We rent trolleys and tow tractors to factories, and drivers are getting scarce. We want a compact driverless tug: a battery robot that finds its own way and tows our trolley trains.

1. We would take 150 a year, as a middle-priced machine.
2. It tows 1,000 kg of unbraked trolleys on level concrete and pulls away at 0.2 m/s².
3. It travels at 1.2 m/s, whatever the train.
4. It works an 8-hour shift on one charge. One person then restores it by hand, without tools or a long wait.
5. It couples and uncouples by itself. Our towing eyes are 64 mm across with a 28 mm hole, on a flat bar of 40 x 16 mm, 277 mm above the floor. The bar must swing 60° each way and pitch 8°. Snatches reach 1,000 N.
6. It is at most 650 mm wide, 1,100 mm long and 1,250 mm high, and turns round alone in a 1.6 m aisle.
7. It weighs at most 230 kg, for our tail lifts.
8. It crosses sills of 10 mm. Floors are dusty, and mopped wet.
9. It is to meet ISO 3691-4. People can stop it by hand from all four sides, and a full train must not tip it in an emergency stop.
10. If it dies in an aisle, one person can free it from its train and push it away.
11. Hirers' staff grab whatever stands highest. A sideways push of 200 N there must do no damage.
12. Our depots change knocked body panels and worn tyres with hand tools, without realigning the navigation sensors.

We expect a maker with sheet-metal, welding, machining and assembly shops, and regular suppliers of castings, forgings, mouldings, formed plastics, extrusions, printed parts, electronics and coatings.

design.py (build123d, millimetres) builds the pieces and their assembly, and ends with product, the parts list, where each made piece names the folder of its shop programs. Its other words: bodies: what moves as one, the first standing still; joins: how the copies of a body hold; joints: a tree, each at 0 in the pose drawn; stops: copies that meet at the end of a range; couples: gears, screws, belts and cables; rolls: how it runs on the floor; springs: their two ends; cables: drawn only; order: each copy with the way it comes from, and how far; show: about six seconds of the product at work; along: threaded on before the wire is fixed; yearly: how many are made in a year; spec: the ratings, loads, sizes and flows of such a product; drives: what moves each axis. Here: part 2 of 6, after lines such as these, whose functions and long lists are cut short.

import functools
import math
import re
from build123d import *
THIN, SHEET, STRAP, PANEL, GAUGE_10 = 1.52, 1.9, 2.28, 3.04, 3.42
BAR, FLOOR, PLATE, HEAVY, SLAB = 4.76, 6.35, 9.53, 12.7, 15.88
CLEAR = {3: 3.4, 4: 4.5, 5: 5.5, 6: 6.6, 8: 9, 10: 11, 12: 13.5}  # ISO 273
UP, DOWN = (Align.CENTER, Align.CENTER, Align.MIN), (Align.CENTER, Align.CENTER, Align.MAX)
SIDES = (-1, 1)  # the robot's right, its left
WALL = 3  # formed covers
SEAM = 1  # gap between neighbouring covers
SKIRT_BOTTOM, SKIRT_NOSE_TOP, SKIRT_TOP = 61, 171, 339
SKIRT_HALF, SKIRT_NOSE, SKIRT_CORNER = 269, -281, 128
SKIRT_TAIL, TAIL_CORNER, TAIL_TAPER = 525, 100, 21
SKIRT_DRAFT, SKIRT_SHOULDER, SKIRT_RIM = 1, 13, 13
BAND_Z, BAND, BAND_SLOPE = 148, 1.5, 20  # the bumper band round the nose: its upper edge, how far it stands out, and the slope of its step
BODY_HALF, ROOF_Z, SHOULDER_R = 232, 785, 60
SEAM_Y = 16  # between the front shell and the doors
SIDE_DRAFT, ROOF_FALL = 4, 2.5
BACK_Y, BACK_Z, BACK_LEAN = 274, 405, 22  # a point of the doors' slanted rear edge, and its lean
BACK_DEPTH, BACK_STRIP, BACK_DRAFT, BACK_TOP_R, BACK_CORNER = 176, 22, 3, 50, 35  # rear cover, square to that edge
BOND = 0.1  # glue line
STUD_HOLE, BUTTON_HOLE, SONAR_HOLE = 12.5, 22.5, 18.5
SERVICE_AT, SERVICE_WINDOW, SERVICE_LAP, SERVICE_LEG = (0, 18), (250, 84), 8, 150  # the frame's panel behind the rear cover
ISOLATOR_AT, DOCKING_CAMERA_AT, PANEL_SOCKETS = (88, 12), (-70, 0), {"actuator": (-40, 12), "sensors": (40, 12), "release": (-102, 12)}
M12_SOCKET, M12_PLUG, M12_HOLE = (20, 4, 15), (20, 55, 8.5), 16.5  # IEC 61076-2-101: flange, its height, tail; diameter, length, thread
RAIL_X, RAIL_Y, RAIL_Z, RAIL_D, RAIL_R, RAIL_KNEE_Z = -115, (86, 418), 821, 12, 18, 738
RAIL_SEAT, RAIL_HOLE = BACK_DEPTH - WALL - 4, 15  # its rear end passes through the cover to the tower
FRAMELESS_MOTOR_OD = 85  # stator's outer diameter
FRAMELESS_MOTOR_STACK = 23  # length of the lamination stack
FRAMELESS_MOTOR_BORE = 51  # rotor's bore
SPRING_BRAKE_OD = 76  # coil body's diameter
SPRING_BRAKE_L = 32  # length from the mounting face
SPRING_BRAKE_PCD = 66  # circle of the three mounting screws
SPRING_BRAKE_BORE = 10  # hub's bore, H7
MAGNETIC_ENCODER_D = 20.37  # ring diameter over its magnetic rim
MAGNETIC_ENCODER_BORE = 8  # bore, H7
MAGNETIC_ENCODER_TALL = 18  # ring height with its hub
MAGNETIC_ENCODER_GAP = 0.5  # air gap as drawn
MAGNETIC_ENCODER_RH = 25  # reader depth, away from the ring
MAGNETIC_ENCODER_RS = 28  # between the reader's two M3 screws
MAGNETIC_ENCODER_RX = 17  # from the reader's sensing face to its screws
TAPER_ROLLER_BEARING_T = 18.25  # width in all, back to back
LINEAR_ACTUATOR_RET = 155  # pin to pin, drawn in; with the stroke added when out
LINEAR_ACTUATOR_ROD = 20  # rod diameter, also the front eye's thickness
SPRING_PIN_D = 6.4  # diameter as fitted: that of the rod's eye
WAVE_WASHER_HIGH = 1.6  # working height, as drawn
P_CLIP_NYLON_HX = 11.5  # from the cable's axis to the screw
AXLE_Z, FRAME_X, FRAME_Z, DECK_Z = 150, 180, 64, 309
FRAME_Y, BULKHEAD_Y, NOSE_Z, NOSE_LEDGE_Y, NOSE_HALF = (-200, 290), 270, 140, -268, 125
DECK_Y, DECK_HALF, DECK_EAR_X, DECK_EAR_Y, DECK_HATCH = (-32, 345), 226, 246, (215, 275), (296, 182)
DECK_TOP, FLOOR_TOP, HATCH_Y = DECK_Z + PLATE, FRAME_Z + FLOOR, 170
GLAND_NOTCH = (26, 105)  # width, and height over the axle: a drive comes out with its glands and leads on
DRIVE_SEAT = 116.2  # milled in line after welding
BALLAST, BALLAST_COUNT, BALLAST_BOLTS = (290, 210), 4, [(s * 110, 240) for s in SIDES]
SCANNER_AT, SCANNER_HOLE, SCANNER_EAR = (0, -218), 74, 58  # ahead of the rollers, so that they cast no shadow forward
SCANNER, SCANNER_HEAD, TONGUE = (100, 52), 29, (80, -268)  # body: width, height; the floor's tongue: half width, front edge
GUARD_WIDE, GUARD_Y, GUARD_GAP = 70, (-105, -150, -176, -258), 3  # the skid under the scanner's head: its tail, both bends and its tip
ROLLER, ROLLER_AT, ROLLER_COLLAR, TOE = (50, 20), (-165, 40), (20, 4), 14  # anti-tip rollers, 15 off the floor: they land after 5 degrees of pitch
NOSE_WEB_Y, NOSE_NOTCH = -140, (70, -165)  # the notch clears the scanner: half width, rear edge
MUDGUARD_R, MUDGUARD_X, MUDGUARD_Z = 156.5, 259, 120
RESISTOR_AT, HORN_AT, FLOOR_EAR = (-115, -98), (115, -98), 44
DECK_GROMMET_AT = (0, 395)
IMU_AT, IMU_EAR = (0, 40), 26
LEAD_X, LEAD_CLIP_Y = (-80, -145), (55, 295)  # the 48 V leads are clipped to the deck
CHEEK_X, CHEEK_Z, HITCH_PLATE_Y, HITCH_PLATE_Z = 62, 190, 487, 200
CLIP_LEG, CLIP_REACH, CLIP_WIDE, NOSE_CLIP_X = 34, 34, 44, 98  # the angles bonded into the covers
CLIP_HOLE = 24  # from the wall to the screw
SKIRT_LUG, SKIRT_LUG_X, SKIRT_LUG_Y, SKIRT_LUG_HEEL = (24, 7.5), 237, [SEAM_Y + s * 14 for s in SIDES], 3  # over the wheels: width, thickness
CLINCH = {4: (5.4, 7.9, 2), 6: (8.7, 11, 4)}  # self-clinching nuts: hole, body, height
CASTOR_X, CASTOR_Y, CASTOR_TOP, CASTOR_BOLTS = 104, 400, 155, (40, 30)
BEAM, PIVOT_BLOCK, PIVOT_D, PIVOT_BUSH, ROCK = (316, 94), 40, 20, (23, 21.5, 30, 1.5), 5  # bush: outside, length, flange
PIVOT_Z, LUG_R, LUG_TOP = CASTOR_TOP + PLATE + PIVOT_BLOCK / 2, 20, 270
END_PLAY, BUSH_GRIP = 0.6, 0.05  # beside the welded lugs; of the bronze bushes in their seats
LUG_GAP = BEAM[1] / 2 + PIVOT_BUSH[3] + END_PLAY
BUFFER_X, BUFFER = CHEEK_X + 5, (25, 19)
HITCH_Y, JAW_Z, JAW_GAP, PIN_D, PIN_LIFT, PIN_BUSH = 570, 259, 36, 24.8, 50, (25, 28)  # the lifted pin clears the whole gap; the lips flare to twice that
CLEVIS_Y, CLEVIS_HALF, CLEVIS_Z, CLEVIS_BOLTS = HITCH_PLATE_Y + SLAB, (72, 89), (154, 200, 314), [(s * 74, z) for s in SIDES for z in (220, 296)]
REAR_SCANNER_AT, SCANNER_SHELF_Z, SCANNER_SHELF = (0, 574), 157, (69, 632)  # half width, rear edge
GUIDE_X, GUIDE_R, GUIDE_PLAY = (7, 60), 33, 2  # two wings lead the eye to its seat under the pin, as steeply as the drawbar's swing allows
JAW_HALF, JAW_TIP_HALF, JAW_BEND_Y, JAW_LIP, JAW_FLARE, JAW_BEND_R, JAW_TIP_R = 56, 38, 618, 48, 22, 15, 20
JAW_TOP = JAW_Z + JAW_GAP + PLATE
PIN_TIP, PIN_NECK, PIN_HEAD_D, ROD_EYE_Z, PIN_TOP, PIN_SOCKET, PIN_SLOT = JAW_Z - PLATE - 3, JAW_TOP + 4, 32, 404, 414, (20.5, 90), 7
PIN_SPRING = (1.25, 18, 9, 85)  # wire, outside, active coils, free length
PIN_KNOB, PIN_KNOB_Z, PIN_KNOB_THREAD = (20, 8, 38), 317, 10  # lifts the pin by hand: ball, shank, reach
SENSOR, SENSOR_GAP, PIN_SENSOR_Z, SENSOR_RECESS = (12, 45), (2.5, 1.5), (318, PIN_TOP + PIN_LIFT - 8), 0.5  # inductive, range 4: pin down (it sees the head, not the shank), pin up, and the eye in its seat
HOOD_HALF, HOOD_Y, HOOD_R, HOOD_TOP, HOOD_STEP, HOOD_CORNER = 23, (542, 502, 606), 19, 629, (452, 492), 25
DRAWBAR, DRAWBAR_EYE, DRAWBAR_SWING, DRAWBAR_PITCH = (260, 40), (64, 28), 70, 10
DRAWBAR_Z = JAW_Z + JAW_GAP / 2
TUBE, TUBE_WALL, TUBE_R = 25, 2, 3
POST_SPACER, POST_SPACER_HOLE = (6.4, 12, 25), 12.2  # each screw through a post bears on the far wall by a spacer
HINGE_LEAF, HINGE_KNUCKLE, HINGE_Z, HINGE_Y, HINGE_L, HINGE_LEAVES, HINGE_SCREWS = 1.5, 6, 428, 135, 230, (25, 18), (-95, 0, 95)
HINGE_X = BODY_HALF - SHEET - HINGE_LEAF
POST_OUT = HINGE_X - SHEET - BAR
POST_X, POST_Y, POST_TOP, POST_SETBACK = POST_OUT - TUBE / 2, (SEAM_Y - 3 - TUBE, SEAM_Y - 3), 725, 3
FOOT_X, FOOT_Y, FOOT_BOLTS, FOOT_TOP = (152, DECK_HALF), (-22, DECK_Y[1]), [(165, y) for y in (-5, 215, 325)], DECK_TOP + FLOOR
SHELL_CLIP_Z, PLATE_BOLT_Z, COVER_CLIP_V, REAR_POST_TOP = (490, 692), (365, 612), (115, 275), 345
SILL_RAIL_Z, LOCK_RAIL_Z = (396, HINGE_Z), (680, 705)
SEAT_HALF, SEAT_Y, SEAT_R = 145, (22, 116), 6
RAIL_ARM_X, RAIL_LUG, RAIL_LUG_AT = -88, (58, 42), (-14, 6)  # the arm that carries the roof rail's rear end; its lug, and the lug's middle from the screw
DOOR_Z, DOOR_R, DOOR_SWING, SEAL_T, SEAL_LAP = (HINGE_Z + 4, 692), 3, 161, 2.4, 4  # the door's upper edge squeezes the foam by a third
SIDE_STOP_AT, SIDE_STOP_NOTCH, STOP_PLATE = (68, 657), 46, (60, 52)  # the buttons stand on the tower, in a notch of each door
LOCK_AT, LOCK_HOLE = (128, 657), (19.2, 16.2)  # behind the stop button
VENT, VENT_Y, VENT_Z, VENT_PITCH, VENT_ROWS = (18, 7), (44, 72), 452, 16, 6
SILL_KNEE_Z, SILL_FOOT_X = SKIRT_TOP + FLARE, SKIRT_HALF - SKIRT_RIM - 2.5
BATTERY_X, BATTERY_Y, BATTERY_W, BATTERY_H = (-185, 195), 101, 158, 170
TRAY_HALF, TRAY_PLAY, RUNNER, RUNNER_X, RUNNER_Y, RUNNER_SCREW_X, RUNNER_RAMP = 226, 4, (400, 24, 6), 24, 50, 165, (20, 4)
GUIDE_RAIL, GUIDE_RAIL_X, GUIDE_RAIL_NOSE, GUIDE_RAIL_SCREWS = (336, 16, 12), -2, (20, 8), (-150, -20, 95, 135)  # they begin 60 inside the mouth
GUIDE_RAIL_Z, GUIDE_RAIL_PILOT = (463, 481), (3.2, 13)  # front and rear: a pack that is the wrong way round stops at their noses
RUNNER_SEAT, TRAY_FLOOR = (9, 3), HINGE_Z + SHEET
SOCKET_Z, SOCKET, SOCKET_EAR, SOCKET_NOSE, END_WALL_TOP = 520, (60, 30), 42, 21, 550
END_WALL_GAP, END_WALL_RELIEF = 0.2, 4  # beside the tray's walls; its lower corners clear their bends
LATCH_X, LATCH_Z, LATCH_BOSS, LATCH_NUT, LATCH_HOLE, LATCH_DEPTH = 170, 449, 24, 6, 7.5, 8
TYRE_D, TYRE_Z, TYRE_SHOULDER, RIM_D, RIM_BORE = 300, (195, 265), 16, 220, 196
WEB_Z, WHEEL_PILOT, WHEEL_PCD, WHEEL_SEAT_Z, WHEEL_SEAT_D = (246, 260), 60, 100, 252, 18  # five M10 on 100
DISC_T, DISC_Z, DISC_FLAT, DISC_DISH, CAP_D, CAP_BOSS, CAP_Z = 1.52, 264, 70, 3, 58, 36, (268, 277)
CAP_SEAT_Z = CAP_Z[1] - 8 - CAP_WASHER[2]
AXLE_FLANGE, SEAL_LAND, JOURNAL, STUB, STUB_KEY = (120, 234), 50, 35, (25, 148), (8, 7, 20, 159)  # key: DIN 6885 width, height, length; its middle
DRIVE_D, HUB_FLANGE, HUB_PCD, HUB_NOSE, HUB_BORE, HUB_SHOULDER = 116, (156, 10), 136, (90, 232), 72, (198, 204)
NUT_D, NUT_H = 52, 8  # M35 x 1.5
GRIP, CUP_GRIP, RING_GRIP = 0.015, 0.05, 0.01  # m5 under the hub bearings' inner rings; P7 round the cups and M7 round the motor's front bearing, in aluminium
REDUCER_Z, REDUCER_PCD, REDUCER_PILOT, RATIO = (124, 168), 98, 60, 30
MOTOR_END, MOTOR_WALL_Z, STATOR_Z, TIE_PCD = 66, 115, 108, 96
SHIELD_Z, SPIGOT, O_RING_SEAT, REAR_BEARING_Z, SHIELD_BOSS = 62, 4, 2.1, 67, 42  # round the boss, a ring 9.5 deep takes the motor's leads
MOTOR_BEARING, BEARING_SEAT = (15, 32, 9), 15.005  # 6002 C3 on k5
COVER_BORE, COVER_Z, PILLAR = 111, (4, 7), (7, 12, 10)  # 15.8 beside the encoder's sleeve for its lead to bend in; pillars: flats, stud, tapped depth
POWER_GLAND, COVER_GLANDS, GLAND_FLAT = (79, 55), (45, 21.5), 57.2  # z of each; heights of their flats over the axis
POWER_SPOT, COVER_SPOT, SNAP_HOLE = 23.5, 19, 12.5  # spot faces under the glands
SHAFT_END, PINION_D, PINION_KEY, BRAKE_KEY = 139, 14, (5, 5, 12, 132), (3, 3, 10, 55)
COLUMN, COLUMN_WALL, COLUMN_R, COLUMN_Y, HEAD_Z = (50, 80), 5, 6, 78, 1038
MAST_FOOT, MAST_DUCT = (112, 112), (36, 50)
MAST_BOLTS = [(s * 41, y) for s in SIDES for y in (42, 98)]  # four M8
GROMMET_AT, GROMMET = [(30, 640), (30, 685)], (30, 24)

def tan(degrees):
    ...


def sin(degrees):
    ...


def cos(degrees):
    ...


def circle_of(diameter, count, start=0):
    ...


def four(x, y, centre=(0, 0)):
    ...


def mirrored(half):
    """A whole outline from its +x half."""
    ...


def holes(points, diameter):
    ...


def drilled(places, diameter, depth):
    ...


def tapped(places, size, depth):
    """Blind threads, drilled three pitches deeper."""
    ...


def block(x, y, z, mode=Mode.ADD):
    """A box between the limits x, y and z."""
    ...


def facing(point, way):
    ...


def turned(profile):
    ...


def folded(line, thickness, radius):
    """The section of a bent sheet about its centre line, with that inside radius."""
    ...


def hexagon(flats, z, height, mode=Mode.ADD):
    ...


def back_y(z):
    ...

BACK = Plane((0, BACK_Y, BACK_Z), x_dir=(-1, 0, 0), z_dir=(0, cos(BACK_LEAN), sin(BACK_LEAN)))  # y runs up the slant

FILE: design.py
@functools.cache
def make_drive_plate(seat=DRIVE_SEAT):
    y, z = ROLLER_AT
    toe = [(y - TOE, z - TOE), (y + TOE, z - TOE), (2 * y - FRAME_Y[0], FRAME_Z)]
    with BuildPart() as plate:
        with BuildSketch():
            Polygon((FRAME_Y[0], FRAME_Z), *toe, (FRAME_Y[1], FRAME_Z), (FRAME_Y[1], DECK_Z), (DECK_Y[0] - 45, DECK_Z), (FRAME_Y[0], NOSE_Z + 45), align=None)
            fillet(vertices().group_by(Axis.Y)[0], TOE)
            holes([(0, AXLE_Z)], seat)
            with Locations((0, AXLE_Z)):
                RectangleRounded(GLAND_NOTCH[0], GLAND_NOTCH[1], 8, align=(Align.CENTER, Align.MIN), mode=Mode.SUBTRACT)
            holes([(y, AXLE_Z + z) for y, z in HUB_SCREWS], 8)
            holes([ROLLER_AT], 10)
        extrude(amount=PLATE)
    return plate.part


@functools.cache
def make_mudguard():
    """It closes the wheel's arch against the electrics; z runs along the axle."""
    r = MUDGUARD_R + STRAP / 2
    with BuildPart() as guard:
        extrude(folded([(-r, MUDGUARD_Z), (-r, AXLE_Z + r), (r, AXLE_Z + r), (r, MUDGUARD_Z)], STRAP, MUDGUARD_R - 3), amount=MUDGUARD_X - FRAME_X - PLATE, dir=(0, 0, 1))
    return guard.part


def make_scanner_guard():
    high, low = FRAME_Z - FLOOR / 2, FLOOR_TOP - SCANNER_HEAD - GUARD_GAP - FLOOR / 2
    with BuildPart() as guard:
        extrude(Plane.YZ * folded(list(zip(GUARD_Y, (high, high, low, low))), FLOOR, 8), amount=GUARD_WIDE / 2, both=True)
        fillet(guard.edges().filter_by(Axis.Z).group_by(Axis.Y)[0], 20)
    return guard.part


@functools.cache
def make_roller_stud():
    (collar, height), end = ROLLER_COLLAR, ROLLER_COLLAR[1] + ROLLER[1]
    with BuildPart() as spindle:
        add(turned([(0, -9), (10, -9, 1), (10, 0), (collar, 0), (collar, height), (12, height), (12, end - 3), (collar, end - 3), (collar, end), (0, end)]))
        hexagon(6, end - 5, 5, Mode.SUBTRACT)
    return spindle.part


@functools.cache
def make_roller_wheel():
    """Its ball bearings aren't drawn"""
    (collar, height), end = ROLLER_COLLAR, ROLLER_COLLAR[1] + ROLLER[1]
    return turned([(12.1, height + 0.1), (ROLLER[0], height + 0.1, 2), (ROLLER[0], end, 2), (collar + 1, end), (collar + 1, end - 3.1), (12.1, end - 3.1)])


FLOOR_SCREWS = [(x + s * ear, y) for (x, y), ear in ((SCANNER_AT, SCANNER_EAR), (RESISTOR_AT, FLOOR_EAR), (HORN_AT, FLOOR_EAR)) for s in SIDES]


def make_floor_plate():
    with BuildPart() as floor:
        with BuildSketch():
            Polygon(*mirrored([TONGUE, (TONGUE[0] + 20, FRAME_Y[0]), (FRAME_X, FRAME_Y[0]), (FRAME_X, FRAME_Y[1])]), align=None)
            fillet(vertices().group_by(Axis.Y)[0], 15)
            holes([SCANNER_AT], SCANNER_HOLE)
            holes(FLOOR_SCREWS, 5)
        extrude(amount=FLOOR)
    return floor.part


def skirt_wall(z):
    """How far the skirt's inner face stands inside its plan at height z."""
    return WALL + (z - SKIRT_BOTTOM) * tan(SKIRT_DRAFT)


NOSE_CLIPS = [(s * NOSE_CLIP_X, SKIRT_NOSE - BAND + skirt_wall(NOSE_Z + STRAP) + CLIP_HOLE) for s in SIDES]
SIDE_CLIPS = [(s * (SKIRT_HALF - skirt_wall(DECK_TOP + STRAP) - CLIP_HOLE), sum(DECK_EAR_Y) / 2) for s in SIDES]
LUG_SCREWS = [(s * SKIRT_LUG_X, y) for y in SKIRT_LUG_Y for s in SIDES]
LEAD_SCREWS = [(x + P_CLIP_NYLON_HX, y) for x in LEAD_X for y in LEAD_CLIP_Y]


def make_nose_plate():
    with BuildPart() as nose:
        extrude(Plane.YZ * folded([(NOSE_WEB_Y, FLOOR_TOP), (NOSE_WEB_Y, NOSE_Z - FLOOR / 2), (NOSE_LEDGE_Y, NOSE_Z - FLOOR / 2)], FLOOR, 8), amount=FRAME_X, both=True)
        with BuildSketch(Plane.XY.offset(NOSE_Z)):
            Polygon(*mirrored([NOSE_NOTCH, (NOSE_NOTCH[0], NOSE_LEDGE_Y), (NOSE_HALF, NOSE_LEDGE_Y), (FRAME_X, FRAME_Y[0] - 20), (FRAME_X, 0)]), align=None)
            holes(NOSE_CLIPS, 6)
        extrude(amount=-NOSE_Z, mode=Mode.INTERSECT)
    return nose.part


def make_bulkhead():
    with BuildPart() as bulkhead:
        with BuildSketch():
            with Locations((0, FLOOR_TOP)):
                Rectangle(2 * FRAME_X, DECK_Z - FLOOR_TOP, align=(Align.CENTER, Align.MIN))
            holes(BALLAST_BOLTS, 10)
        extrude(amount=SLAB)
    return bulkhead.part


def make_deck():
    tail, wing = CHEEK_X + SLAB + 10, SKIRT_LUG_Y[1] + SKIRT_LUG[0] / 2 + 4
    with BuildPart() as deck:
        with BuildSketch():
            ear = [(DECK_HALF, DECK_EAR_Y[0] - 20), (DECK_EAR_X, DECK_EAR_Y[0]), (DECK_EAR_X, DECK_EAR_Y[1]), (DECK_HALF, DECK_EAR_Y[1] + 20)]
            Polygon(*mirrored([(DECK_EAR_X, DECK_Y[0]), (DECK_EAR_X, wing), (DECK_HALF, wing + 20), *ear, (DECK_HALF, DECK_Y[1]), (tail, HITCH_PLATE_Y - 40), (tail, HITCH_PLATE_Y)]), align=None)
            fillet(vertices(), 4)
            with Locations((0, HATCH_Y)):
                RectangleRounded(*DECK_HATCH, 12, mode=Mode.SUBTRACT)
            holes([(s * x, y) for s in SIDES for x, y in FOOT_BOLTS], 8)
            holes([*SIDE_CLIPS, *LUG_SCREWS], 6)
            holes([DECK_GROMMET_AT], GROMMET[0])
            holes([*[(IMU_AT[0] + s * IMU_EAR, IMU_AT[1]) for s in SIDES], *LEAD_SCREWS], 4)
        extrude(amount=PLATE)
    return deck.part


SERVICE_FACE = BACK.offset(BACK_DEPTH - WALL - SEAM)
SERVICE_HOLES = [(ISOLATOR_AT, BUTTON_HOLE), (DOCKING_CAMERA_AT, STUD_HOLE), *[(at, M12_HOLE) for at in PANEL_SOCKETS.values()]]


def make_service_panel():
    """It stands on the deck, so that the rear cover comes off without the isolator's and the hitch's leads."""
    half, rise = [size / 2 + SERVICE_LAP for size in SERVICE_WINDOW]
    top, knee = [SERVICE_FACE.from_local_coords((0, SERVICE_AT[1] + v, -PANEL / 2)) for v in (rise, -rise - SERVICE_LAP)]
    with BuildPart() as panel:
        extrude(Plane.YZ * folded([(top.Y, top.Z), (knee.Y, knee.Z), (knee.Y, DECK_TOP)], PANEL, PANEL), amount=half, both=True)
        with BuildSketch(Plane.XZ):
            Polygon(*mirrored([(SERVICE_LEG / 2, DECK_TOP), (half, knee.Z - 20), (half, ROOF_Z)]), align=None)
        extrude(amount=-SKIRT_TAIL, mode=Mode.INTERSECT)
        fillet(panel.faces().sort_by(Axis.Z)[-1].edges().group_by(SortBy.LENGTH)[0], SERVICE_LAP)
        for at, diameter in SERVICE_HOLES:
            drilled([SERVICE_FACE.location * Pos(*at)], diameter, PANEL)
    return panel.part


@functools.cache
def make_tail_cheek():
    with BuildPart() as cheek:
        with BuildSketch():
            with Locations((BULKHEAD_Y + SLAB, CHEEK_Z)):
                Rectangle(HITCH_PLATE_Y - BULKHEAD_Y - SLAB, DECK_Z - CHEEK_Z, align=Align.MIN)
        extrude(amount=SLAB)
    return cheek.part


@functools.cache
def make_rocker_lug():
    with BuildPart() as lug:
        with BuildSketch():
            Polygon(*mirrored([(LUG_R, PIVOT_Z - LUG_R), (CHEEK_X, CHEEK_Z + 10), (CHEEK_X, LUG_TOP)]), align=None)
            holes([(0, PIVOT_Z)], PIVOT_D)
        extrude(amount=PLATE)
    return lug.part


def make_hitch_plate():
    with BuildPart() as plate:
        with BuildSketch():
            with Locations((0, HITCH_PLATE_Z)):
                RectangleRounded(2 * (CHEEK_X + SLAB + 10), DECK_TOP - HITCH_PLATE_Z, 4, align=(Align.CENTER, Align.MIN))
            holes(CLEVIS_BOLTS, 12)
            holes([(0, DRAWBAR_Z)], 30)  # clears the eye sensor's nut
        extrude(amount=SLAB)
    return plate.part


@functools.cache
def make_ballast_plate():
    with BuildPart() as ballast:
        with BuildSketch():
            with Locations((0, FLOOR_TOP)):
                RectangleRounded(*BALLAST, 15, align=(Align.CENTER, Align.MIN))
            holes(BALLAST_BOLTS, CLEAR[12])
        extrude(amount=SLAB)
    return ballast.part


def make_clip(angle, hole, reach, diameter):
    """An angle that is bonded to a cover: its foot lies on z = 0 and runs to -x from the wall, which rises from the origin at that inside angle."""
    corner = Vector(-STRAP / 2 / tan(angle / 2), STRAP / 2)
    with BuildPart() as clip:
        extrude(Plane.XZ * folded([(-reach, STRAP / 2), corner, corner + Vector(-cos(angle), sin(angle)) * CLIP_LEG], STRAP, STRAP), amount=CLIP_WIDE / 2, both=True)
        drilled([(-hole, 0, STRAP)], diameter, STRAP)
    return clip.part


SHELL_WALL_X = BODY_HALF + (POST_Y[0] - PANEL - SEAM_Y) * tan(SIDE_DRAFT) - (WALL + BOND) / cos(SIDE_DRAFT)
COVER_LEAN = math.degrees(math.atan(tan(TAIL_TAPER) / cos(BACK_LEAN)))
COVER_SEAT = POST_SETBACK + TUBE
COVER_WALL_X = BODY_HALF - BACK_STRIP * tan(BACK_DRAFT) - (COVER_SEAT - BACK_STRIP * cos(BACK_LEAN)) * tan(COVER_LEAN) - (WALL + BOND) / cos(COVER_LEAN)


@functools.cache
def make_skirt_clip():
    return make_clip(90 + SKIRT_DRAFT, CLIP_HOLE, CLIP_REACH, CLEAR[6])


@functools.cache
def make_skirt_lug():
    """Bonded into the skirt over a wheel; z = 0 is the deck's top, and the screw is at the origin."""
    (width, thickness), inner, heel = SKIRT_LUG, DECK_HALF + 2 - SKIRT_LUG_X, DECK_EAR_X + 2 - SKIRT_LUG_X
    wall = [(SKIRT_HALF - skirt_wall(DECK_TOP + z) - SKIRT_LUG_X, z) for z in (-SKIRT_LUG_HEEL, thickness)]
    with BuildPart() as lug:
        with BuildSketch(Plane.XZ):
            Polygon((inner, 0), (heel, 0), (heel, -SKIRT_LUG_HEEL), *wall, (inner, thickness), align=None)
        extrude(amount=width / 2, both=True)
        drilled([(0, 0, thickness)], CLEAR[6] + 1, thickness)
    return lug.part


@functools.cache
def make_shell_clip():
    return make_clip(90 - SIDE_DRAFT, SHELL_WALL_X - POST_X, CLIP_REACH - 4, CLINCH[6][0])


@functools.cache
def make_cover_clip():
    return make_clip(90 - COVER_LEAN, COVER_WALL_X - POST_X, CLIP_REACH - 4, CLINCH[6][0])


def make_rocker_beam():
    with BuildPart() as beam:
        with BuildSketch():
            RectangleRounded(*BEAM, 8)
            holes([p for s in SIDES for p in four(*CASTOR_BOLTS, (s * CASTOR_X, 0))], 8)
            holes([(s * BUFFER_X, 0) for s in SIDES], 6)
        extrude(amount=PLATE)
    return beam.part


def make_pivot_block():
    with BuildPart() as pivot:
        with BuildSketch():
            Rectangle(PIVOT_BLOCK, PIVOT_BLOCK)
            Circle(PIVOT_BUSH[0] / 2, mode=Mode.SUBTRACT)
        extrude(amount=BEAM[1] / 2, both=True)
    return pivot.part


PIVOT_GROOVE, CIRCLIP_SLOT = LUG_GAP + PLATE + END_PLAY, 1.3  # DIN 471, 20 x 1.2
PIVOT_END = PIVOT_GROOVE + CIRCLIP_SLOT + 4
PIVOT_PIN = [(0, -PIVOT_END), (PIVOT_D - 0.05, -PIVOT_END, 1), (PIVOT_D - 0.05, PIVOT_END, 1), (0, PIVOT_END)]
PIVOT_GROOVES = [(PIVOT_D - 1, PIVOT_GROOVE), (PIVOT_D - 1, -PIVOT_GROOVE - CIRCLIP_SLOT)]


def make_pivot_pin():
    with BuildPart() as pin:
        add(turned(PIVOT_PIN))
        for root, z in PIVOT_GROOVES:
            add(turned([(root, z), (PIVOT_D, z), (PIVOT_D, z + CIRCLIP_SLOT), (root, z + CIRCLIP_SLOT)]), mode=Mode.SUBTRACT)
    return pin.part


def make_clevis_back():
    (narrow, wide), (low, waist, top) = CLEVIS_HALF, CLEVIS_Z
    with BuildPart() as back:
        with BuildSketch():
            Polygon(*mirrored([(narrow, low), (narrow, waist), (wide, waist), (wide, top)]), align=None)  # the scanner's leads pass beside its foot
            fillet(vertices(), 3)
            holes(CLEVIS_BOLTS, CLEAR[12])
            holes([(0, DRAWBAR_Z)], SENSOR[0])  # M12 x 1
        extrude(amount=PLATE)
    return back.part


SHELF_SCREWS = [(REAR_SCANNER_AT[0] + s * SCANNER_EAR, REAR_SCANNER_AT[1]) for s in SIDES]


def make_scanner_shelf():
    with BuildPart() as shelf:
        with BuildSketch():
            Polygon(*mirrored([(SCANNER_SHELF[0], CLEVIS_Y + PLATE), SCANNER_SHELF]), align=None)
            fillet(vertices().group_by(Axis.Y)[-1], 20)
            holes([REAR_SCANNER_AT], SCANNER_HOLE)
            holes(SHELF_SCREWS, 5)
        extrude(amount=FLOOR)
    return shelf.part


@functools.cache
def make_clevis_jaw():
    """About the pin; its working face is z = 0 and its lip flares upward."""
    root, knee = CLEVIS_Y + PLATE - HITCH_Y, JAW_BEND_Y - HITCH_Y
    with BuildPart() as jaw:
        line = [(root, PLATE / 2), (knee, PLATE / 2), (knee + JAW_LIP * cos(JAW_FLARE), PLATE / 2 + JAW_LIP * sin(JAW_FLARE))]
        extrude(Plane.YZ * folded(line, PLATE, JAW_BEND_R), amount=JAW_HALF, both=True)
        with BuildSketch():
            Polygon(*mirrored([(JAW_HALF, root), (JAW_HALF, root + 20), (JAW_TIP_HALF, 0), (JAW_TIP_HALF, knee + JAW_LIP)]), align=None)
            Circle(PIN_BUSH[1] / 2, mode=Mode.SUBTRACT)
        extrude(amount=JAW_LIP, mode=Mode.INTERSECT)
        fillet(jaw.faces().sort_by(Axis.Y)[-1].edges().group_by(SortBy.LENGTH)[0], JAW_TIP_R)
    return jaw.part


@functools.cache
def make_eye_guide():
    """One of the two wings; its slanted edge lies along the drawbar at full swing."""
    edge = [(x, HITCH_Y + (x * cos(DRAWBAR_SWING) - DRAWBAR[1] / 2 - GUIDE_PLAY) / sin(DRAWBAR_SWING)) for x in GUIDE_X]
    with BuildPart() as guide:
        with BuildSketch():
            Polygon(*[(x, CLEVIS_Y + PLATE) for x in GUIDE_X], *edge[::-1], align=None)
            fillet(vertices().group_by(Axis.Y)[-1], 2)
            holes([(0, HITCH_Y)], 2 * GUIDE_R)
        extrude(amount=SLAB)
    return guide.part


ACTUATOR_TOP = ROD_EYE_Z + PIN_LIFT + LINEAR_ACTUATOR_RET


def make_actuator_hood():
    front, wide, back = HOOD_Y
    x = HOOD_HALF + STRAP / 2
    with BuildPart() as hood:
        extrude(Plane.XY.offset(JAW_TOP) * folded([(-x, wide), (-x, back), (x, back), (x, wide)], STRAP, HOOD_R), amount=HOOD_TOP - JAW_TOP, dir=(0, 0, 1))
        with BuildSketch(Plane.YZ):
            Polygon((front, JAW_TOP), (back + 5, JAW_TOP), (back + 5, HOOD_TOP), (wide + HOOD_CORNER, HOOD_TOP), (wide, HOOD_TOP - HOOD_CORNER), (wide, HOOD_STEP[1]), (front, HOOD_STEP[0]), align=None)
            holes([(HITCH_Y, ACTUATOR_TOP)], 6.4)
        extrude(amount=2 * x, both=True, mode=Mode.INTERSECT)
        with BuildSketch(Plane.YZ):  # for the pin's knob
            with Locations((HITCH_Y, PIN_KNOB_Z + PIN_LIFT / 2)):
                SlotCenterToCenter(PIN_LIFT + 2, PIN_KNOB[1] + 2, rotation=90)
        extrude(amount=2 * x, mode=Mode.SUBTRACT)
        drilled([facing((-HOOD_HALF - STRAP, HITCH_Y, z), (-1, 0, 0)) for z in PIN_SENSOR_Z], STUD_HOLE, STRAP)
    return hood.part


PIN_FLOOR, PIN_PILOT = PIN_TOP - PIN_SOCKET[1], 13
PIN_POINT = PIN_FLOOR - PIN_PILOT / 2 * tan(20)
HITCH_PIN = [(0, PIN_TIP), (PIN_D, PIN_TIP, 3), (PIN_D, PIN_NECK, 0.8), (PIN_HEAD_D, PIN_NECK, 0.5), (PIN_HEAD_D, PIN_TOP, 1), (PIN_SOCKET[0], PIN_TOP, 0.5), (PIN_SOCKET[0], PIN_FLOOR), (PIN_PILOT, PIN_FLOOR), (0, PIN_POINT)]
PIN_SLOT_L, PIN_SLOT_Z = PIN_LIFT + SPRING_PIN_D, ROD_EYE_Z - PIN_LIFT / 2
SPRING_Z = (PIN_FLOOR, ROD_EYE_Z - LINEAR_ACTUATOR_ROD / 2)


def make_hitch_pin():
    with BuildPart() as pin:
        add(turned(HITCH_PIN))
        with BuildSketch(Plane.YZ):
            with Locations((0, PIN_SLOT_Z)):
                SlotOverall(PIN_SLOT_L, PIN_SLOT, rotation=90)
        extrude(amount=PIN_HEAD_D, both=True, mode=Mode.SUBTRACT)
        tapped([facing((PIN_HEAD_D / 2, 0, PIN_KNOB_Z), (1, 0, 0))], 6, PIN_KNOB_THREAD + 2)
    return pin.part


def make_pin_spring():
    wire, outside = PIN_SPRING[:2]
    return make_tube_part(outside - 2 * wire, outside, SPRING_Z[1] - SPRING_Z[0])


def make_pin_knob():
    ball, shank, reach = PIN_KNOB
    with BuildPart() as knob:
        add(turned([(0, -PIN_KNOB_THREAD), (6, -PIN_KNOB_THREAD, 0.7), (6, 0), (shank, 0), (shank, reach), (0, reach)]))
        with Locations((0, 0, reach)):
            Sphere(ball / 2)
    return knob.part


@functools.cache
def make_hitch_sensor():
    """Its sensing face is z = 0."""
    return turned([(0, 0), (SENSOR[0], 0, 0.5), (*SENSOR, 1), (0, SENSOR[1])])


def make_drawbar():
    """The eye of the first trolley's drawbar."""
    with BuildPart() as bar:
        with BuildSketch():
            Circle(DRAWBAR_EYE[0] / 2)
            RectangleRounded(DRAWBAR[1], DRAWBAR[0], 8, align=(Align.CENTER, Align.MIN))
            Circle(DRAWBAR_EYE[1] / 2, mode=Mode.SUBTRACT)
            holes([(0, DRAWBAR[0] - 25), (0, DRAWBAR[0] - 70)], CLEAR[12])
        extrude(amount=SLAB)
    return bar.part


def tube_section():
    with BuildSketch() as section:
        RectangleRounded(TUBE, TUBE, TUBE_R)
        RectangleRounded(TUBE - 2 * TUBE_WALL, TUBE - 2 * TUBE_WALL, TUBE_R - TUBE_WALL, mode=Mode.SUBTRACT)
    return section.sketch


FRONT_POST_HOLES = [((0, TUBE / 2, z), (0, 1, 0)) for z in (*SHELL_CLIP_Z, *PLATE_BOLT_Z)]  # place, the way out
REAR_POST_HOLES = [((0, -TUBE / 2, v), (0, -1, 0)) for v in COVER_CLIP_V]
REAR_POST_FOOT = (FOOT_TOP - BACK_Z - (POST_SETBACK + TUBE / 2) * sin(BACK_LEAN)) / cos(BACK_LEAN)


def screw_seats(places):
    drilled([facing(*place) for place in places], CLEAR[6], TUBE)
    drilled([facing(*place) for place in places], POST_SPACER_HOLE, TUBE_WALL)


@functools.cache
def make_front_post():
    with BuildPart() as post:
        extrude(Plane.XY.offset(FOOT_TOP) * tube_section(), amount=POST_TOP - FOOT_TOP)
        screw_seats(FRONT_POST_HOLES)
    return post.part


@functools.cache
def make_rear_post():
    with BuildPart() as post:
        extrude(Plane.XY.offset(REAR_POST_FOOT - TUBE) * tube_section(), amount=REAR_POST_TOP - REAR_POST_FOOT + TUBE)
        split(bisect_by=Plane((0, 0, REAR_POST_FOOT), z_dir=(0, sin(BACK_LEAN), cos(BACK_LEAN))))
        screw_seats(REAR_POST_HOLES)
    return post.part


@functools.cache
def make_cross_tube():
    with BuildPart() as tube:
        extrude(tube_section(), amount=POST_OUT - TUBE, both=True)
    return tube.part


@functools.cache
def make_tower_foot():
    with BuildPart() as foot:
        with BuildSketch():
            with Locations((FOOT_X[0], FOOT_Y[0])):
                RectangleRounded(FOOT_X[1] - FOOT_X[0], FOOT_Y[1] - FOOT_Y[0], 4, align=Align.MIN)
            holes(FOOT_BOLTS, CLEAR[8])
        extrude(amount=FLOOR)
    return foot.part


def side_outline(front, heights, behind):
    """In the side view: from y = front back to the slanted edge, and so far behind it."""
    return [(front, heights[0]), *[(back_y(z) + behind / cos(BACK_LEAN), z) for z in heights], (front, heights[1])]


HINGE_SCREW_AT = [(HINGE_Y + y, HINGE_Z - 14) for y in HINGE_SCREWS]


@functools.cache
def make_sill_rail():
    with BuildPart() as rail:
        with BuildSketch():
            Polygon(*side_outline(0, SILL_RAIL_Z, POST_SETBACK + 10), align=None)
            holes(HINGE_SCREW_AT, 4)
        extrude(amount=BAR)
    return rail.part


@functools.cache
def make_lock_rail():
    with BuildPart() as rail:
        with BuildSketch():
            Polygon(*side_outline(POST_Y[1], LOCK_RAIL_Z, POST_SETBACK), align=None)
        extrude(amount=HEAVY)
    return rail.part


@functools.cache
def make_stop_plate():
    with BuildPart() as plate:
        with BuildSketch():
            with Locations((SIDE_STOP_AT[0], LOCK_RAIL_Z[0])):
                Rectangle(*STOP_PLATE, align=(Align.CENTER, Align.MAX))
            fillet(vertices().group_by(Axis.Y)[0], 12)
            holes([SIDE_STOP_AT], BUTTON_HOLE)
        extrude(amount=PANEL)
    return plate.part


@functools.cache
def make_door_seal():
    with BuildPart() as seal:
        with BuildSketch():
            Polygon(*side_outline(SEAM_Y + 4, (DOOR_Z[1] - SEAL_LAP, LOCK_RAIL_Z[1] - 2), -4), align=None)
        extrude(amount=SEAL_T)
    return seal.part


REAR_TUBE_Y = back_y(POST_TOP - TUBE / 2) + (POST_SETBACK + TUBE / 2) / cos(BACK_LEAN)
SEAT_TOP = ROOF_Z - THIN


RAIL_ARM = (REAR_TUBE_Y + TUBE / 2, back_y(POST_TOP - TUBE / 2) + (RAIL_SEAT - PLATE) / cos(BACK_LEAN))


def make_rail_arm():
    with BuildPart() as arm:
        extrude(Plane.XY.offset(RAIL_ARM[0]) * tube_section(), amount=RAIL_ARM[1] - RAIL_ARM[0] + TUBE)
        split(bisect_by=Plane((0, 0, RAIL_ARM[1]), z_dir=(0, sin(BACK_LEAN), -cos(BACK_LEAN))))
    return arm.part


def make_rail_lug():
    with BuildPart() as lug:
        with BuildSketch():
            with Locations(RAIL_LUG_AT):
                RectangleRounded(*RAIL_LUG, 4)
            holes([(0, 0)], CLEAR[6] + 1)
        extrude(amount=PLATE)
    return lug.part


ROOF_STRIP, ROOF_SCREWS = 60, four(128, 34, (0, 70))  # half the width of the strip under the mast's foot; M4 into the mast's seat


def roof_holes():
    holes(MAST_BOLTS, CLEAR[8])
    holes([(RAIL_X, RAIL_Y[0])], CLEAR[6])
    with Locations((0, COLUMN_Y - 8)):
        RectangleRounded(*MAST_DUCT, 8, mode=Mode.SUBTRACT)


def make_mast_seat():
    x, z, reach = SEAT_HALF - BAR / 2, SEAT_TOP - BAR / 2, (POST_Y[0], REAR_TUBE_Y + TUBE / 2)
    with BuildPart() as seat:
        extrude(Plane.XZ.offset(-reach[0]) * folded([(-x, POST_TOP), (-x, z), (x, z), (x, POST_TOP)], BAR, SEAT_R), amount=reach[1] - reach[0], dir=(0, 1, 0))
        with BuildSketch(Plane.YZ):
            leg = [(reach[1], POST_TOP), (reach[1], POST_TOP + 10), (SEAT_Y[1], SEAT_TOP - 22), (SEAT_Y[1], SEAT_TOP)]
            Polygon(*leg, (SEAT_Y[0], SEAT_TOP), (SEAT_Y[0], SEAT_TOP - 22), (reach[0], POST_TOP + 10), (reach[0], POST_TOP), align=None)
        extrude(amount=SEAT_HALF, both=True, mode=Mode.INTERSECT)
        with BuildSketch():
            Rectangle(4 * SEAT_HALF, 4 * SEAT_HALF)
            holes(ROOF_SCREWS, 4)
            roof_holes()
        extrude(amount=ROOF_Z, mode=Mode.INTERSECT)
    return seat.part


@functools.cache
def roof_sheet():
    x, z, low, front = BODY_HALF - THIN / 2, ROOF_Z - THIN / 2, DOOR_Z[1] + 2 * SEAM, SEAM_Y + SEAM / 2
    with BuildPart() as arch:
        extrude(Plane.XZ.offset(-front) * folded([(-x, low), (-x, z), (x, z), (x, low)], THIN, SHOULDER_R - THIN), amount=BACK_Y, dir=(0, 1, 0))
        split(bisect_by=BACK.offset(-SEAM), keep=Keep.BOTTOM)
    with BuildPart() as roof:  # its edges are square to the sheet
        thicken([f for f in arch.faces() if f.area > 2000 and f.normal_at().dot(Vector(0, 0, low) - f.center()) > 0], amount=-THIN)
        with BuildSketch():
            Rectangle(4 * BODY_HALF, 4 * BODY_HALF)
            holes(ROOF_SCREWS, CLEAR[4])
            roof_holes()
        extrude(amount=ROOF_Z + 1, mode=Mode.INTERSECT)
    return roof.part


def roof_between(x):
    """The roof is parted beside the mast's foot, so that its sides slide off with the mast standing."""
    with BuildPart() as piece:
        add(roof_sheet())
        block(x, (0, BACK_Y), (0, ROOF_Z + 1), Mode.INTERSECT)
    return piece.part


def make_roof_strip():
    return roof_between((-ROOF_STRIP, ROOF_STRIP))


def make_right_roof():
    return roof_between((-2 * BODY_HALF, -ROOF_STRIP - SEAM))


def make_left_roof():
    return roof_between((ROOF_STRIP + SEAM, 2 * BODY_HALF))


@functools.cache
def make_side_door():
    with BuildPart() as door:
        with BuildSketch():
            Polygon(*side_outline(SEAM_Y + SEAM, DOOR_Z, -SEAM), align=None)
            SlotCenterPoint((SIDE_STOP_AT[0], DOOR_Z[1]), SIDE_STOP_AT, SIDE_STOP_NOTCH, mode=Mode.SUBTRACT)
            fillet(vertices().group_by(Axis.Y)[0] + vertices().group_by(Axis.Y)[-1], DOOR_R)
            with Locations(*[(y, VENT_Z + k * VENT_PITCH) for y in VENT_Y for k in range(VENT_ROWS)]):
                SlotOverall(*VENT, mode=Mode.SUBTRACT)
            with BuildSketch(mode=Mode.PRIVATE) as keyhole:
                Circle(LOCK_HOLE[0] / 2)
                Rectangle(LOCK_HOLE[1], LOCK_HOLE[0], mode=Mode.INTERSECT)
            add(Pos(*LOCK_AT) * keyhole.sketch, mode=Mode.SUBTRACT)
        extrude(amount=SHEET)
    return door.part


def make_left_sill():
    x, top, front = HINGE_X - SHEET / 2, HINGE_Z - 4, SEAM_Y + SEAM / 2
    with BuildPart() as sill:
        extrude(Plane.XZ.offset(-front) * folded([(x, top), (x, SILL_KNEE_Z), (SILL_FOOT_X - SHEET / 2, SKIRT_TOP - 1)], SHEET, SHEET), amount=2 * BACK_Y, dir=(0, 1, 0))
        with BuildSketch(Plane.YZ):
            Polygon(*side_outline(front, (SKIRT_TOP - 5, top), -SEAM), align=None)
            holes(HINGE_SCREW_AT, CLEAR[4])
        extrude(amount=SKIRT_HALF, mode=Mode.INTERSECT)
    return sill.part


def make_right_sill():
    with BuildPart() as sill:
        add(mirror(make_left_sill(), Plane.YZ, mode=Mode.PRIVATE))
    return sill.part


TRAY_IN = BATTERY_W / 2 + TRAY_PLAY
RUNNER_SCREWS = four(RUNNER_SCREW_X, RUNNER_Y, (RUNNER_X, BATTERY_Y))
GUIDE_SCREWS = [facing((GUIDE_RAIL_X + x, BATTERY_Y + s * (TRAY_IN + SHEET), z), (0, s, 0)) for s, z in zip(SIDES, GUIDE_RAIL_Z) for x in GUIDE_RAIL_SCREWS]


def make_battery_tray():
    (front, rear), low = [BATTERY_Y + s * (TRAY_IN + SHEET / 2) for s in SIDES], HINGE_Z + SHEET / 2
    tops = [z + GUIDE_RAIL[2] / 2 + 2 for z in GUIDE_RAIL_Z]
    with BuildPart() as tray:
        extrude(Plane.YZ * folded([(front, tops[0]), (front, low), (rear, low), (rear, tops[1])], SHEET, SHEET), amount=TRAY_HALF, both=True)
        drilled([(*p, TRAY_FLOOR) for p in RUNNER_SCREWS], CLINCH[4][0], SHEET)
        drilled(GUIDE_SCREWS, CLEAR[4], SHEET)
        drilled([facing((LATCH_X, BATTERY_Y + TRAY_IN + SHEET, LATCH_Z), (0, 1, 0))], CLEAR[12], SHEET)
    return tray.part


@functools.cache
def make_guide_rail():
    """Its back lies on the tray's wall at y = 0."""
    (length, depth, height), (nose, taper) = GUIDE_RAIL, GUIDE_RAIL_NOSE
    with BuildPart() as rail:
        with BuildSketch():
            Polygon((-length / 2, 0), (length / 2, 0), (length / 2, depth - taper), (length / 2 - nose, depth), (-length / 2, depth), align=None)
        extrude(amount=height / 2, both=True)
        drilled([facing((x, 0, 0), (0, -1, 0)) for x in GUIDE_RAIL_SCREWS], *GUIDE_RAIL_PILOT)
    return rail.part


def make_tray_end():
    """It stops the pack, and is welded to the tray's floor and to both its walls."""
    waist = TRAY_IN - END_WALL_GAP
    foot = [(waist - END_WALL_RELIEF, TRAY_FLOOR), (waist, TRAY_FLOOR + END_WALL_RELIEF)]
    with BuildPart() as end:
        with BuildSketch():
            Polygon(*[(BATTERY_Y + y, z) for y, z in mirrored([*foot, (waist, END_WALL_TOP - 12), (waist - 12, END_WALL_TOP)])], align=None)
            with Locations((BATTERY_Y, SOCKET_Z)):
                RectangleRounded(SOCKET[0] + 1, SOCKET[1] + 1, 3, mode=Mode.SUBTRACT)
            holes([(BATTERY_Y + s * SOCKET_EAR, SOCKET_Z) for s in SIDES], 5)
        extrude(amount=FLOOR)
    return end.part


def make_latch_boss():
    with BuildPart() as boss:
        with BuildSketch():
            RectangleRounded(LATCH_BOSS + 8, LATCH_BOSS, 3)
            Circle(6, mode=Mode.SUBTRACT)  # M12 x 1.5
        extrude(amount=PLATE)
    return boss.part


@functools.cache
def make_runner():
    with BuildPart() as runner:
        with BuildSketch():
            RectangleRounded(*RUNNER[:2], 4)
        extrude(amount=RUNNER[2])
        with BuildSketch(Plane.XZ):
            with Locations((RUNNER[0] / 2, RUNNER[2])):
                Polygon((0, 0), (-RUNNER_RAMP[0], 0), (0, -RUNNER_RAMP[1]), align=None)
        extrude(amount=RUNNER[1], both=True, mode=Mode.SUBTRACT)
        places = [(s * RUNNER_SCREW_X, 0, RUNNER[2]) for s in SIDES]
        drilled(places, CLEAR[4], RUNNER[2])
        drilled(places, *RUNNER_SEAT)
    return runner.part


HUB_SCREWS, WHEEL_SCREWS = circle_of(HUB_PCD, 6), circle_of(WHEEL_PCD, 5, 90)
REDUCER_SCREWS, TIE_SCREWS = circle_of(REDUCER_PCD, 4), circle_of(TIE_PCD, 4, 45)
BRAKE_SCREWS = circle_of(SPRING_BRAKE_PCD, 3, 270)
PILLARS = [(TIE_PCD / 2 * cos(a), TIE_PCD / 2 * sin(a)) for a in (20, 160, 270)]  # uneven, so that shield and cover fit one way only

READER_SCREWS = [(s * MAGNETIC_ENCODER_RS / 2, MAGNETIC_ENCODER_D / 2 + MAGNETIC_ENCODER_GAP + MAGNETIC_ENCODER_RX) for s in SIDES]
HUB_Z = FRAME_X + PLATE
CONE_Z = (HUB_SHOULDER[0] - TAPER_ROLLER_BEARING_T, HUB_SHOULDER[1] + TAPER_ROLLER_BEARING_T)
AXLE_THREAD = (CONE_Z[0] - NUT_H - 1, CONE_Z[0] + 3)
PRELOAD_Z = REAR_BEARING_Z - WAVE_WASHER_HIGH  # the rear bearing slides in its seat, on a wave washer
BRAKE_END = SHIELD_Z - SPRING_BRAKE_L
READER_Z = BRAKE_END - GAUGE_10
READER_SLEEVE = MAGNETIC_ENCODER_D / 2 + MAGNETIC_ENCODER_GAP + MAGNETIC_ENCODER_RH + 4
ROTOR_Z = (STATOR_Z - FRAMELESS_MOTOR_STACK - 2, STATOR_Z + 2)

WHEEL = [(RIM_BORE, TYRE_Z[0], 1), (RIM_D, TYRE_Z[0], 1), (RIM_D, WEB_Z[1], 1), (WHEEL_PILOT, WEB_Z[1], 0.5), (WHEEL_PILOT, WEB_Z[0], 1), (RIM_BORE, WEB_Z[0], 3)]
AXLE = [
    (0, STUB[1]), (STUB[0] - 0.02, STUB[1], 1), (STUB[0] - 0.02, AXLE_THREAD[0]), (JOURNAL, AXLE_THREAD[0], 1), (JOURNAL, AXLE_THREAD[1]), (JOURNAL + GRIP, AXLE_THREAD[1] + 1), (JOURNAL + GRIP, CONE_Z[1]), (SEAL_LAND, CONE_Z[1], 1),
    (SEAL_LAND, AXLE_FLANGE[1]), (*AXLE_FLANGE, 0.5), (AXLE_FLANGE[0], WEB_Z[0], 0.5), (WHEEL_PILOT - 0.2, WEB_Z[0]), (WHEEL_PILOT - 0.2, DISC_Z, 1), (0, DISC_Z),
]
CUP_SEAT, RING_SEAT = HUB_BORE - CUP_GRIP, MOTOR_BEARING[1] - RING_GRIP
HUB = [
    (CUP_SEAT, REDUCER_Z[1], 0.5), (DRIVE_D, REDUCER_Z[1], 0.5), (DRIVE_D, HUB_Z), (HUB_FLANGE[0], HUB_Z, 0.5), (HUB_FLANGE[0], HUB_Z + HUB_FLANGE[1], 0.5), (HUB_NOSE[0], HUB_Z + HUB_FLANGE[1], 1),
    (*HUB_NOSE, 1), (CUP_SEAT, HUB_NOSE[1], 0.8), (CUP_SEAT, HUB_SHOULDER[1]), (HUB_BORE - 7, HUB_SHOULDER[1]), (HUB_BORE - 7, HUB_SHOULDER[0]), (CUP_SEAT, HUB_SHOULDER[0]),
]
MOTOR_HOUSING = [
    (FRAMELESS_MOTOR_OD + 0.05, MOTOR_END, 1), (DRIVE_D, MOTOR_END, 0.5), (DRIVE_D, REDUCER_Z[0], 0.5), (REDUCER_PILOT - 0.04, REDUCER_Z[0]), (REDUCER_PILOT - 0.04, REDUCER_Z[0] + 2.5, 0.5),
    (27, REDUCER_Z[0] + 2.5), (27, REDUCER_Z[0]), (RING_SEAT, REDUCER_Z[0]), (RING_SEAT, MOTOR_WALL_Z, 0.5), (FRAMELESS_MOTOR_OD - 2.4, MOTOR_WALL_Z), (FRAMELESS_MOTOR_OD - 2.4, STATOR_Z), (FRAMELESS_MOTOR_OD + 0.05, STATOR_Z),
]
BOSS_Z = REAR_BEARING_Z + MOTOR_BEARING[2]
END_SHIELD = [
    (24, SHIELD_Z), (COVER_BORE - 5, SHIELD_Z), (COVER_BORE - 5, SHIELD_Z - SPIGOT), (COVER_BORE - 0.1, SHIELD_Z - SPIGOT, 1), (COVER_BORE - 0.1, MOTOR_END, O_RING_SEAT), (FRAMELESS_MOTOR_OD, MOTOR_END),
    (FRAMELESS_MOTOR_OD, MOTOR_END + SPIGOT, 0.5), (SHIELD_BOSS, MOTOR_END + SPIGOT), (SHIELD_BOSS, BOSS_Z, 1), (MOTOR_BEARING[1], BOSS_Z, 0.5), (MOTOR_BEARING[1], PRELOAD_Z), (24, PRELOAD_Z),
]
MOTOR_COVER = [(0, COVER_Z[0]), (DRIVE_D, COVER_Z[0], 2), (DRIVE_D, MOTOR_END, 0.3), (COVER_BORE, MOTOR_END, 0.3), (COVER_BORE, COVER_Z[1]), (0, COVER_Z[1])]  # its chamfer leads the drive into the frame
SHAFT_STEPS = [
    (MAGNETIC_ENCODER_BORE - 0.02, READER_Z - MAGNETIC_ENCODER_TALL, READER_Z), (SPRING_BRAKE_BORE - 0.02, READER_Z, REAR_BEARING_Z - 1), (BEARING_SEAT, REAR_BEARING_Z - 1, BOSS_Z), (19, BOSS_Z, ROTOR_Z[0]),
    (FRAMELESS_MOTOR_BORE - 0.03, *ROTOR_Z), (55, ROTOR_Z[1], ROTOR_Z[1] + 2.5), (19, ROTOR_Z[1] + 2.5, MOTOR_WALL_Z), (BEARING_SEAT, MOTOR_WALL_Z, REDUCER_Z[0] + 0.3), (PINION_D - 0.02, REDUCER_Z[0] + 1.5, SHAFT_END),
]
ROTOR_SHAFT = [(0, SHAFT_STEPS[0][1]), *[p for d, a, b in SHAFT_STEPS for p in (((d, a, 0.3), (d, b)) if b <= ROTOR_Z[1] else ((d, a), (d, b, 0.3)))], (0, SHAFT_END)]
HUB_CAP = [(CLEAR[8], DISC_Z + DISC_T), (CAP_D, DISC_Z + DISC_T), (CAP_D, CAP_Z[0], 1), (CAP_BOSS, CAP_Z[0]), (CAP_BOSS, CAP_Z[1], 2), (15, CAP_Z[1], 0.5), (15, CAP_SEAT_Z), (CLEAR[8], CAP_SEAT_Z)]
DISC_FACE = [(CLEAR[8] / 2, DISC_Z), (DISC_FLAT / 2, DISC_Z), (RIM_D / 2 - 0.5, DISC_Z - DISC_DISH)]  # radius and z of its inner face
CAP_THREAD, REDUCER_THREAD = 18, 15


def key_depth(key):
    """DIN 6885: the keyway's depth in the shaft."""
    return {3: 1.8, 5: 3, 8: 4}[key[0]]


def key_plane(key, diameter):
    """The keyway's floor, on top of the shaft; x runs along the shaft."""
    return Plane((0, diameter / 2 - key_depth(key), key[3]), x_dir=(0, 0, 1), z_dir=(0, 1, 0))


def keyway(key, diameter, turn=0):
    with BuildSketch() as slot:
        SlotOverall(key[2], key[0])
    extrude(Rot(0, 0, turn) * key_plane(key, diameter).location * slot.sketch, amount=key[1], mode=Mode.SUBTRACT)


@functools.cache
def make_wheel():
    with BuildPart() as wheel:
        add(turned(WHEEL))
        places = [(*p, WEB_Z[1]) for p in WHEEL_SCREWS]
        drilled(places, CLEAR[10], WEB_Z[1] - WEB_Z[0])
        drilled(places, WHEEL_SEAT_D, WEB_Z[1] - WHEEL_SEAT_Z)
    return wheel.part


@functools.cache
def make_wheel_disc():
    with BuildPart() as disc:
        with BuildSketch(Plane.XZ):
            Polygon(*DISC_FACE, *[(r, z + DISC_T) for r, z in DISC_FACE[::-1]], align=None)
        revolve(axis=Axis.Z)
    return disc.part


@functools.cache
def make_hub_cap():
    return turned(HUB_CAP)


@functools.cache
def make_axle():
    with BuildPart() as axle:
        add(turned(AXLE))
        drilled([(*p, WEB_Z[0]) for p in WHEEL_SCREWS], 10, WEB_Z[0] - AXLE_FLANGE[1])
        tapped([(0, 0, DISC_Z)], 8, CAP_THREAD)
        keyway(STUB_KEY, STUB[0])
    return axle.part


@functools.cache
def make_hub_housing():
    with BuildPart() as hub:
        add(turned(HUB))
        drilled([(*p, HUB_Z + HUB_FLANGE[1]) for p in HUB_SCREWS], CLEAR[8], HUB_FLANGE[1])
        tapped([facing((*p, REDUCER_Z[1]), (0, 0, -1)) for p in REDUCER_SCREWS], 6, REDUCER_THREAD)
    return hub.part


@functools.cache
def make_motor_housing():
    z, flat = POWER_GLAND
    with BuildPart() as housing:
        add(turned(MOTOR_HOUSING))
        drilled([(*p, REDUCER_Z[0]) for p in TIE_SCREWS], CLEAR[5], REDUCER_Z[0] - MOTOR_END)
        tapped([facing((*p, MOTOR_END), (0, 0, -1)) for p in PILLARS], 4, PILLAR[2])
        drilled([facing((0, DRIVE_D / 2, z), (0, 1, 0))], POWER_SPOT, DRIVE_D / 2 - flat)
        drilled([facing((0, flat, z), (0, 1, 0))], 16, flat - 38)  # M16 x 1.5
    return housing.part


@functools.cache
def make_end_shield():
    with BuildPart() as shield:
        add(turned(END_SHIELD))
        drilled([(*p, MOTOR_END) for p in TIE_SCREWS], CLEAR[5], MOTOR_END - SHIELD_Z)
        drilled([(*p, MOTOR_END) for p in PILLARS], CLEAR[4], MOTOR_END - SHIELD_Z)
        drilled([(*p, MOTOR_END + SPIGOT) for p in BRAKE_SCREWS], 4, MOTOR_END + SPIGOT - SHIELD_Z)
    return shield.part


@functools.cache
def make_motor_cover():
    with BuildPart() as cover:
        add(turned(MOTOR_COVER))
        drilled([(*p, COVER_Z[1]) for p in PILLARS], CLEAR[4], COVER_Z[1] - COVER_Z[0])
        drilled([facing((0, DRIVE_D / 2, z), (0, 1, 0)) for z in COVER_GLANDS], COVER_SPOT, DRIVE_D / 2 - GLAND_FLAT)
        drilled([facing((0, GLAND_FLAT, z), (0, 1, 0)) for z in COVER_GLANDS], SNAP_HOLE, 5)
    return cover.part


@functools.cache
def make_pillar(length):
    """Hexagon spacer M4, with a stud under z = 0 and a tapped top."""
    flats, stud_length, depth = PILLAR
    with BuildPart() as pillar:
        hexagon(flats, 0, length)
        Cylinder(2, stud_length, align=DOWN)
        drilled([(0, 0, length)], 4, depth)
    return pillar.part


@functools.cache
def make_rotor_shaft():
    with BuildPart() as shaft:
        add(turned(ROTOR_SHAFT))
        keyway(PINION_KEY, PINION_D)
        keyway(BRAKE_KEY, SPRING_BRAKE_BORE)
    return shaft.part


@functools.cache
def make_encoder_plate():
    with BuildPart() as plate:
        with BuildSketch():
            Circle(SPRING_BRAKE_OD / 2 + 2)
            holes([(0, 0)], 24)
            holes(BRAKE_SCREWS, CLEAR[4])
            holes(READER_SCREWS, 3)
        extrude(amount=GAUGE_10)
    return plate.part


@functools.cache
def make_tyre():
    with BuildPart() as tyre:
        with BuildSketch(Plane.XZ):
            with Locations((RIM_D / 2, TYRE_Z[0])):
                Rectangle((TYRE_D - RIM_D) / 2, TYRE_Z[1] - TYRE_Z[0], align=Align.MIN)
            fillet(vertices().group_by(Axis.X)[-1], TYRE_SHOULDER)
            fillet(vertices().group_by(Axis.X)[0], 2)
        revolve(axis=Axis.Z)
    return tyre.part


def hub_keyway(key, diameter, z):
    block((-key[0] / 2, key[0] / 2), (0, diameter / 2 + key[1] - key_depth(key) + 0.3), z, Mode.SUBTRACT)


@functools.cache
def make_reducer_case():
    a, b = REDUCER_Z
    with BuildPart() as case:
        add(turned([(REDUCER_PILOT, a), (DRIVE_D, a, 0.5), (DRIVE_D, b, 0.5), (CUP_SEAT - 0.04, b), (CUP_SEAT - 0.04, b + 2.5, 0.5), (45.1, b + 2.5), (45.1, b - 6), (82, b - 6), (82, a + 8), (26.1, a + 8), (26.1, a + 3), (REDUCER_PILOT, a + 3)]))
        places = [facing((*p, a), (0, 0, -1)) for p in REDUCER_SCREWS]
        drilled(places, CLEAR[6], b - a)
        drilled(places, 11, 7)
        drilled([facing((*p, a), (0, 0, -1)) for p in TIE_SCREWS], 5, 16)
    return case.part


@functools.cache
def make_reducer_input():
    """Hollow input shaft and sun wheel."""
    a = REDUCER_Z[0]
    with BuildPart() as sun:
        add(turned([(PINION_D, a + 3.5, 0.5), (26, a + 3.5), (26, a + 8.1), (32, a + 8.1), (32, a + 10), (24, a + 10), (24, STUB[1] - 3.1), (0, STUB[1] - 3.1), (0, SHAFT_END + 1), (PINION_D, SHAFT_END + 1)]))
        hub_keyway(PINION_KEY, PINION_D, (a, SHAFT_END + 1))
    return sun.part
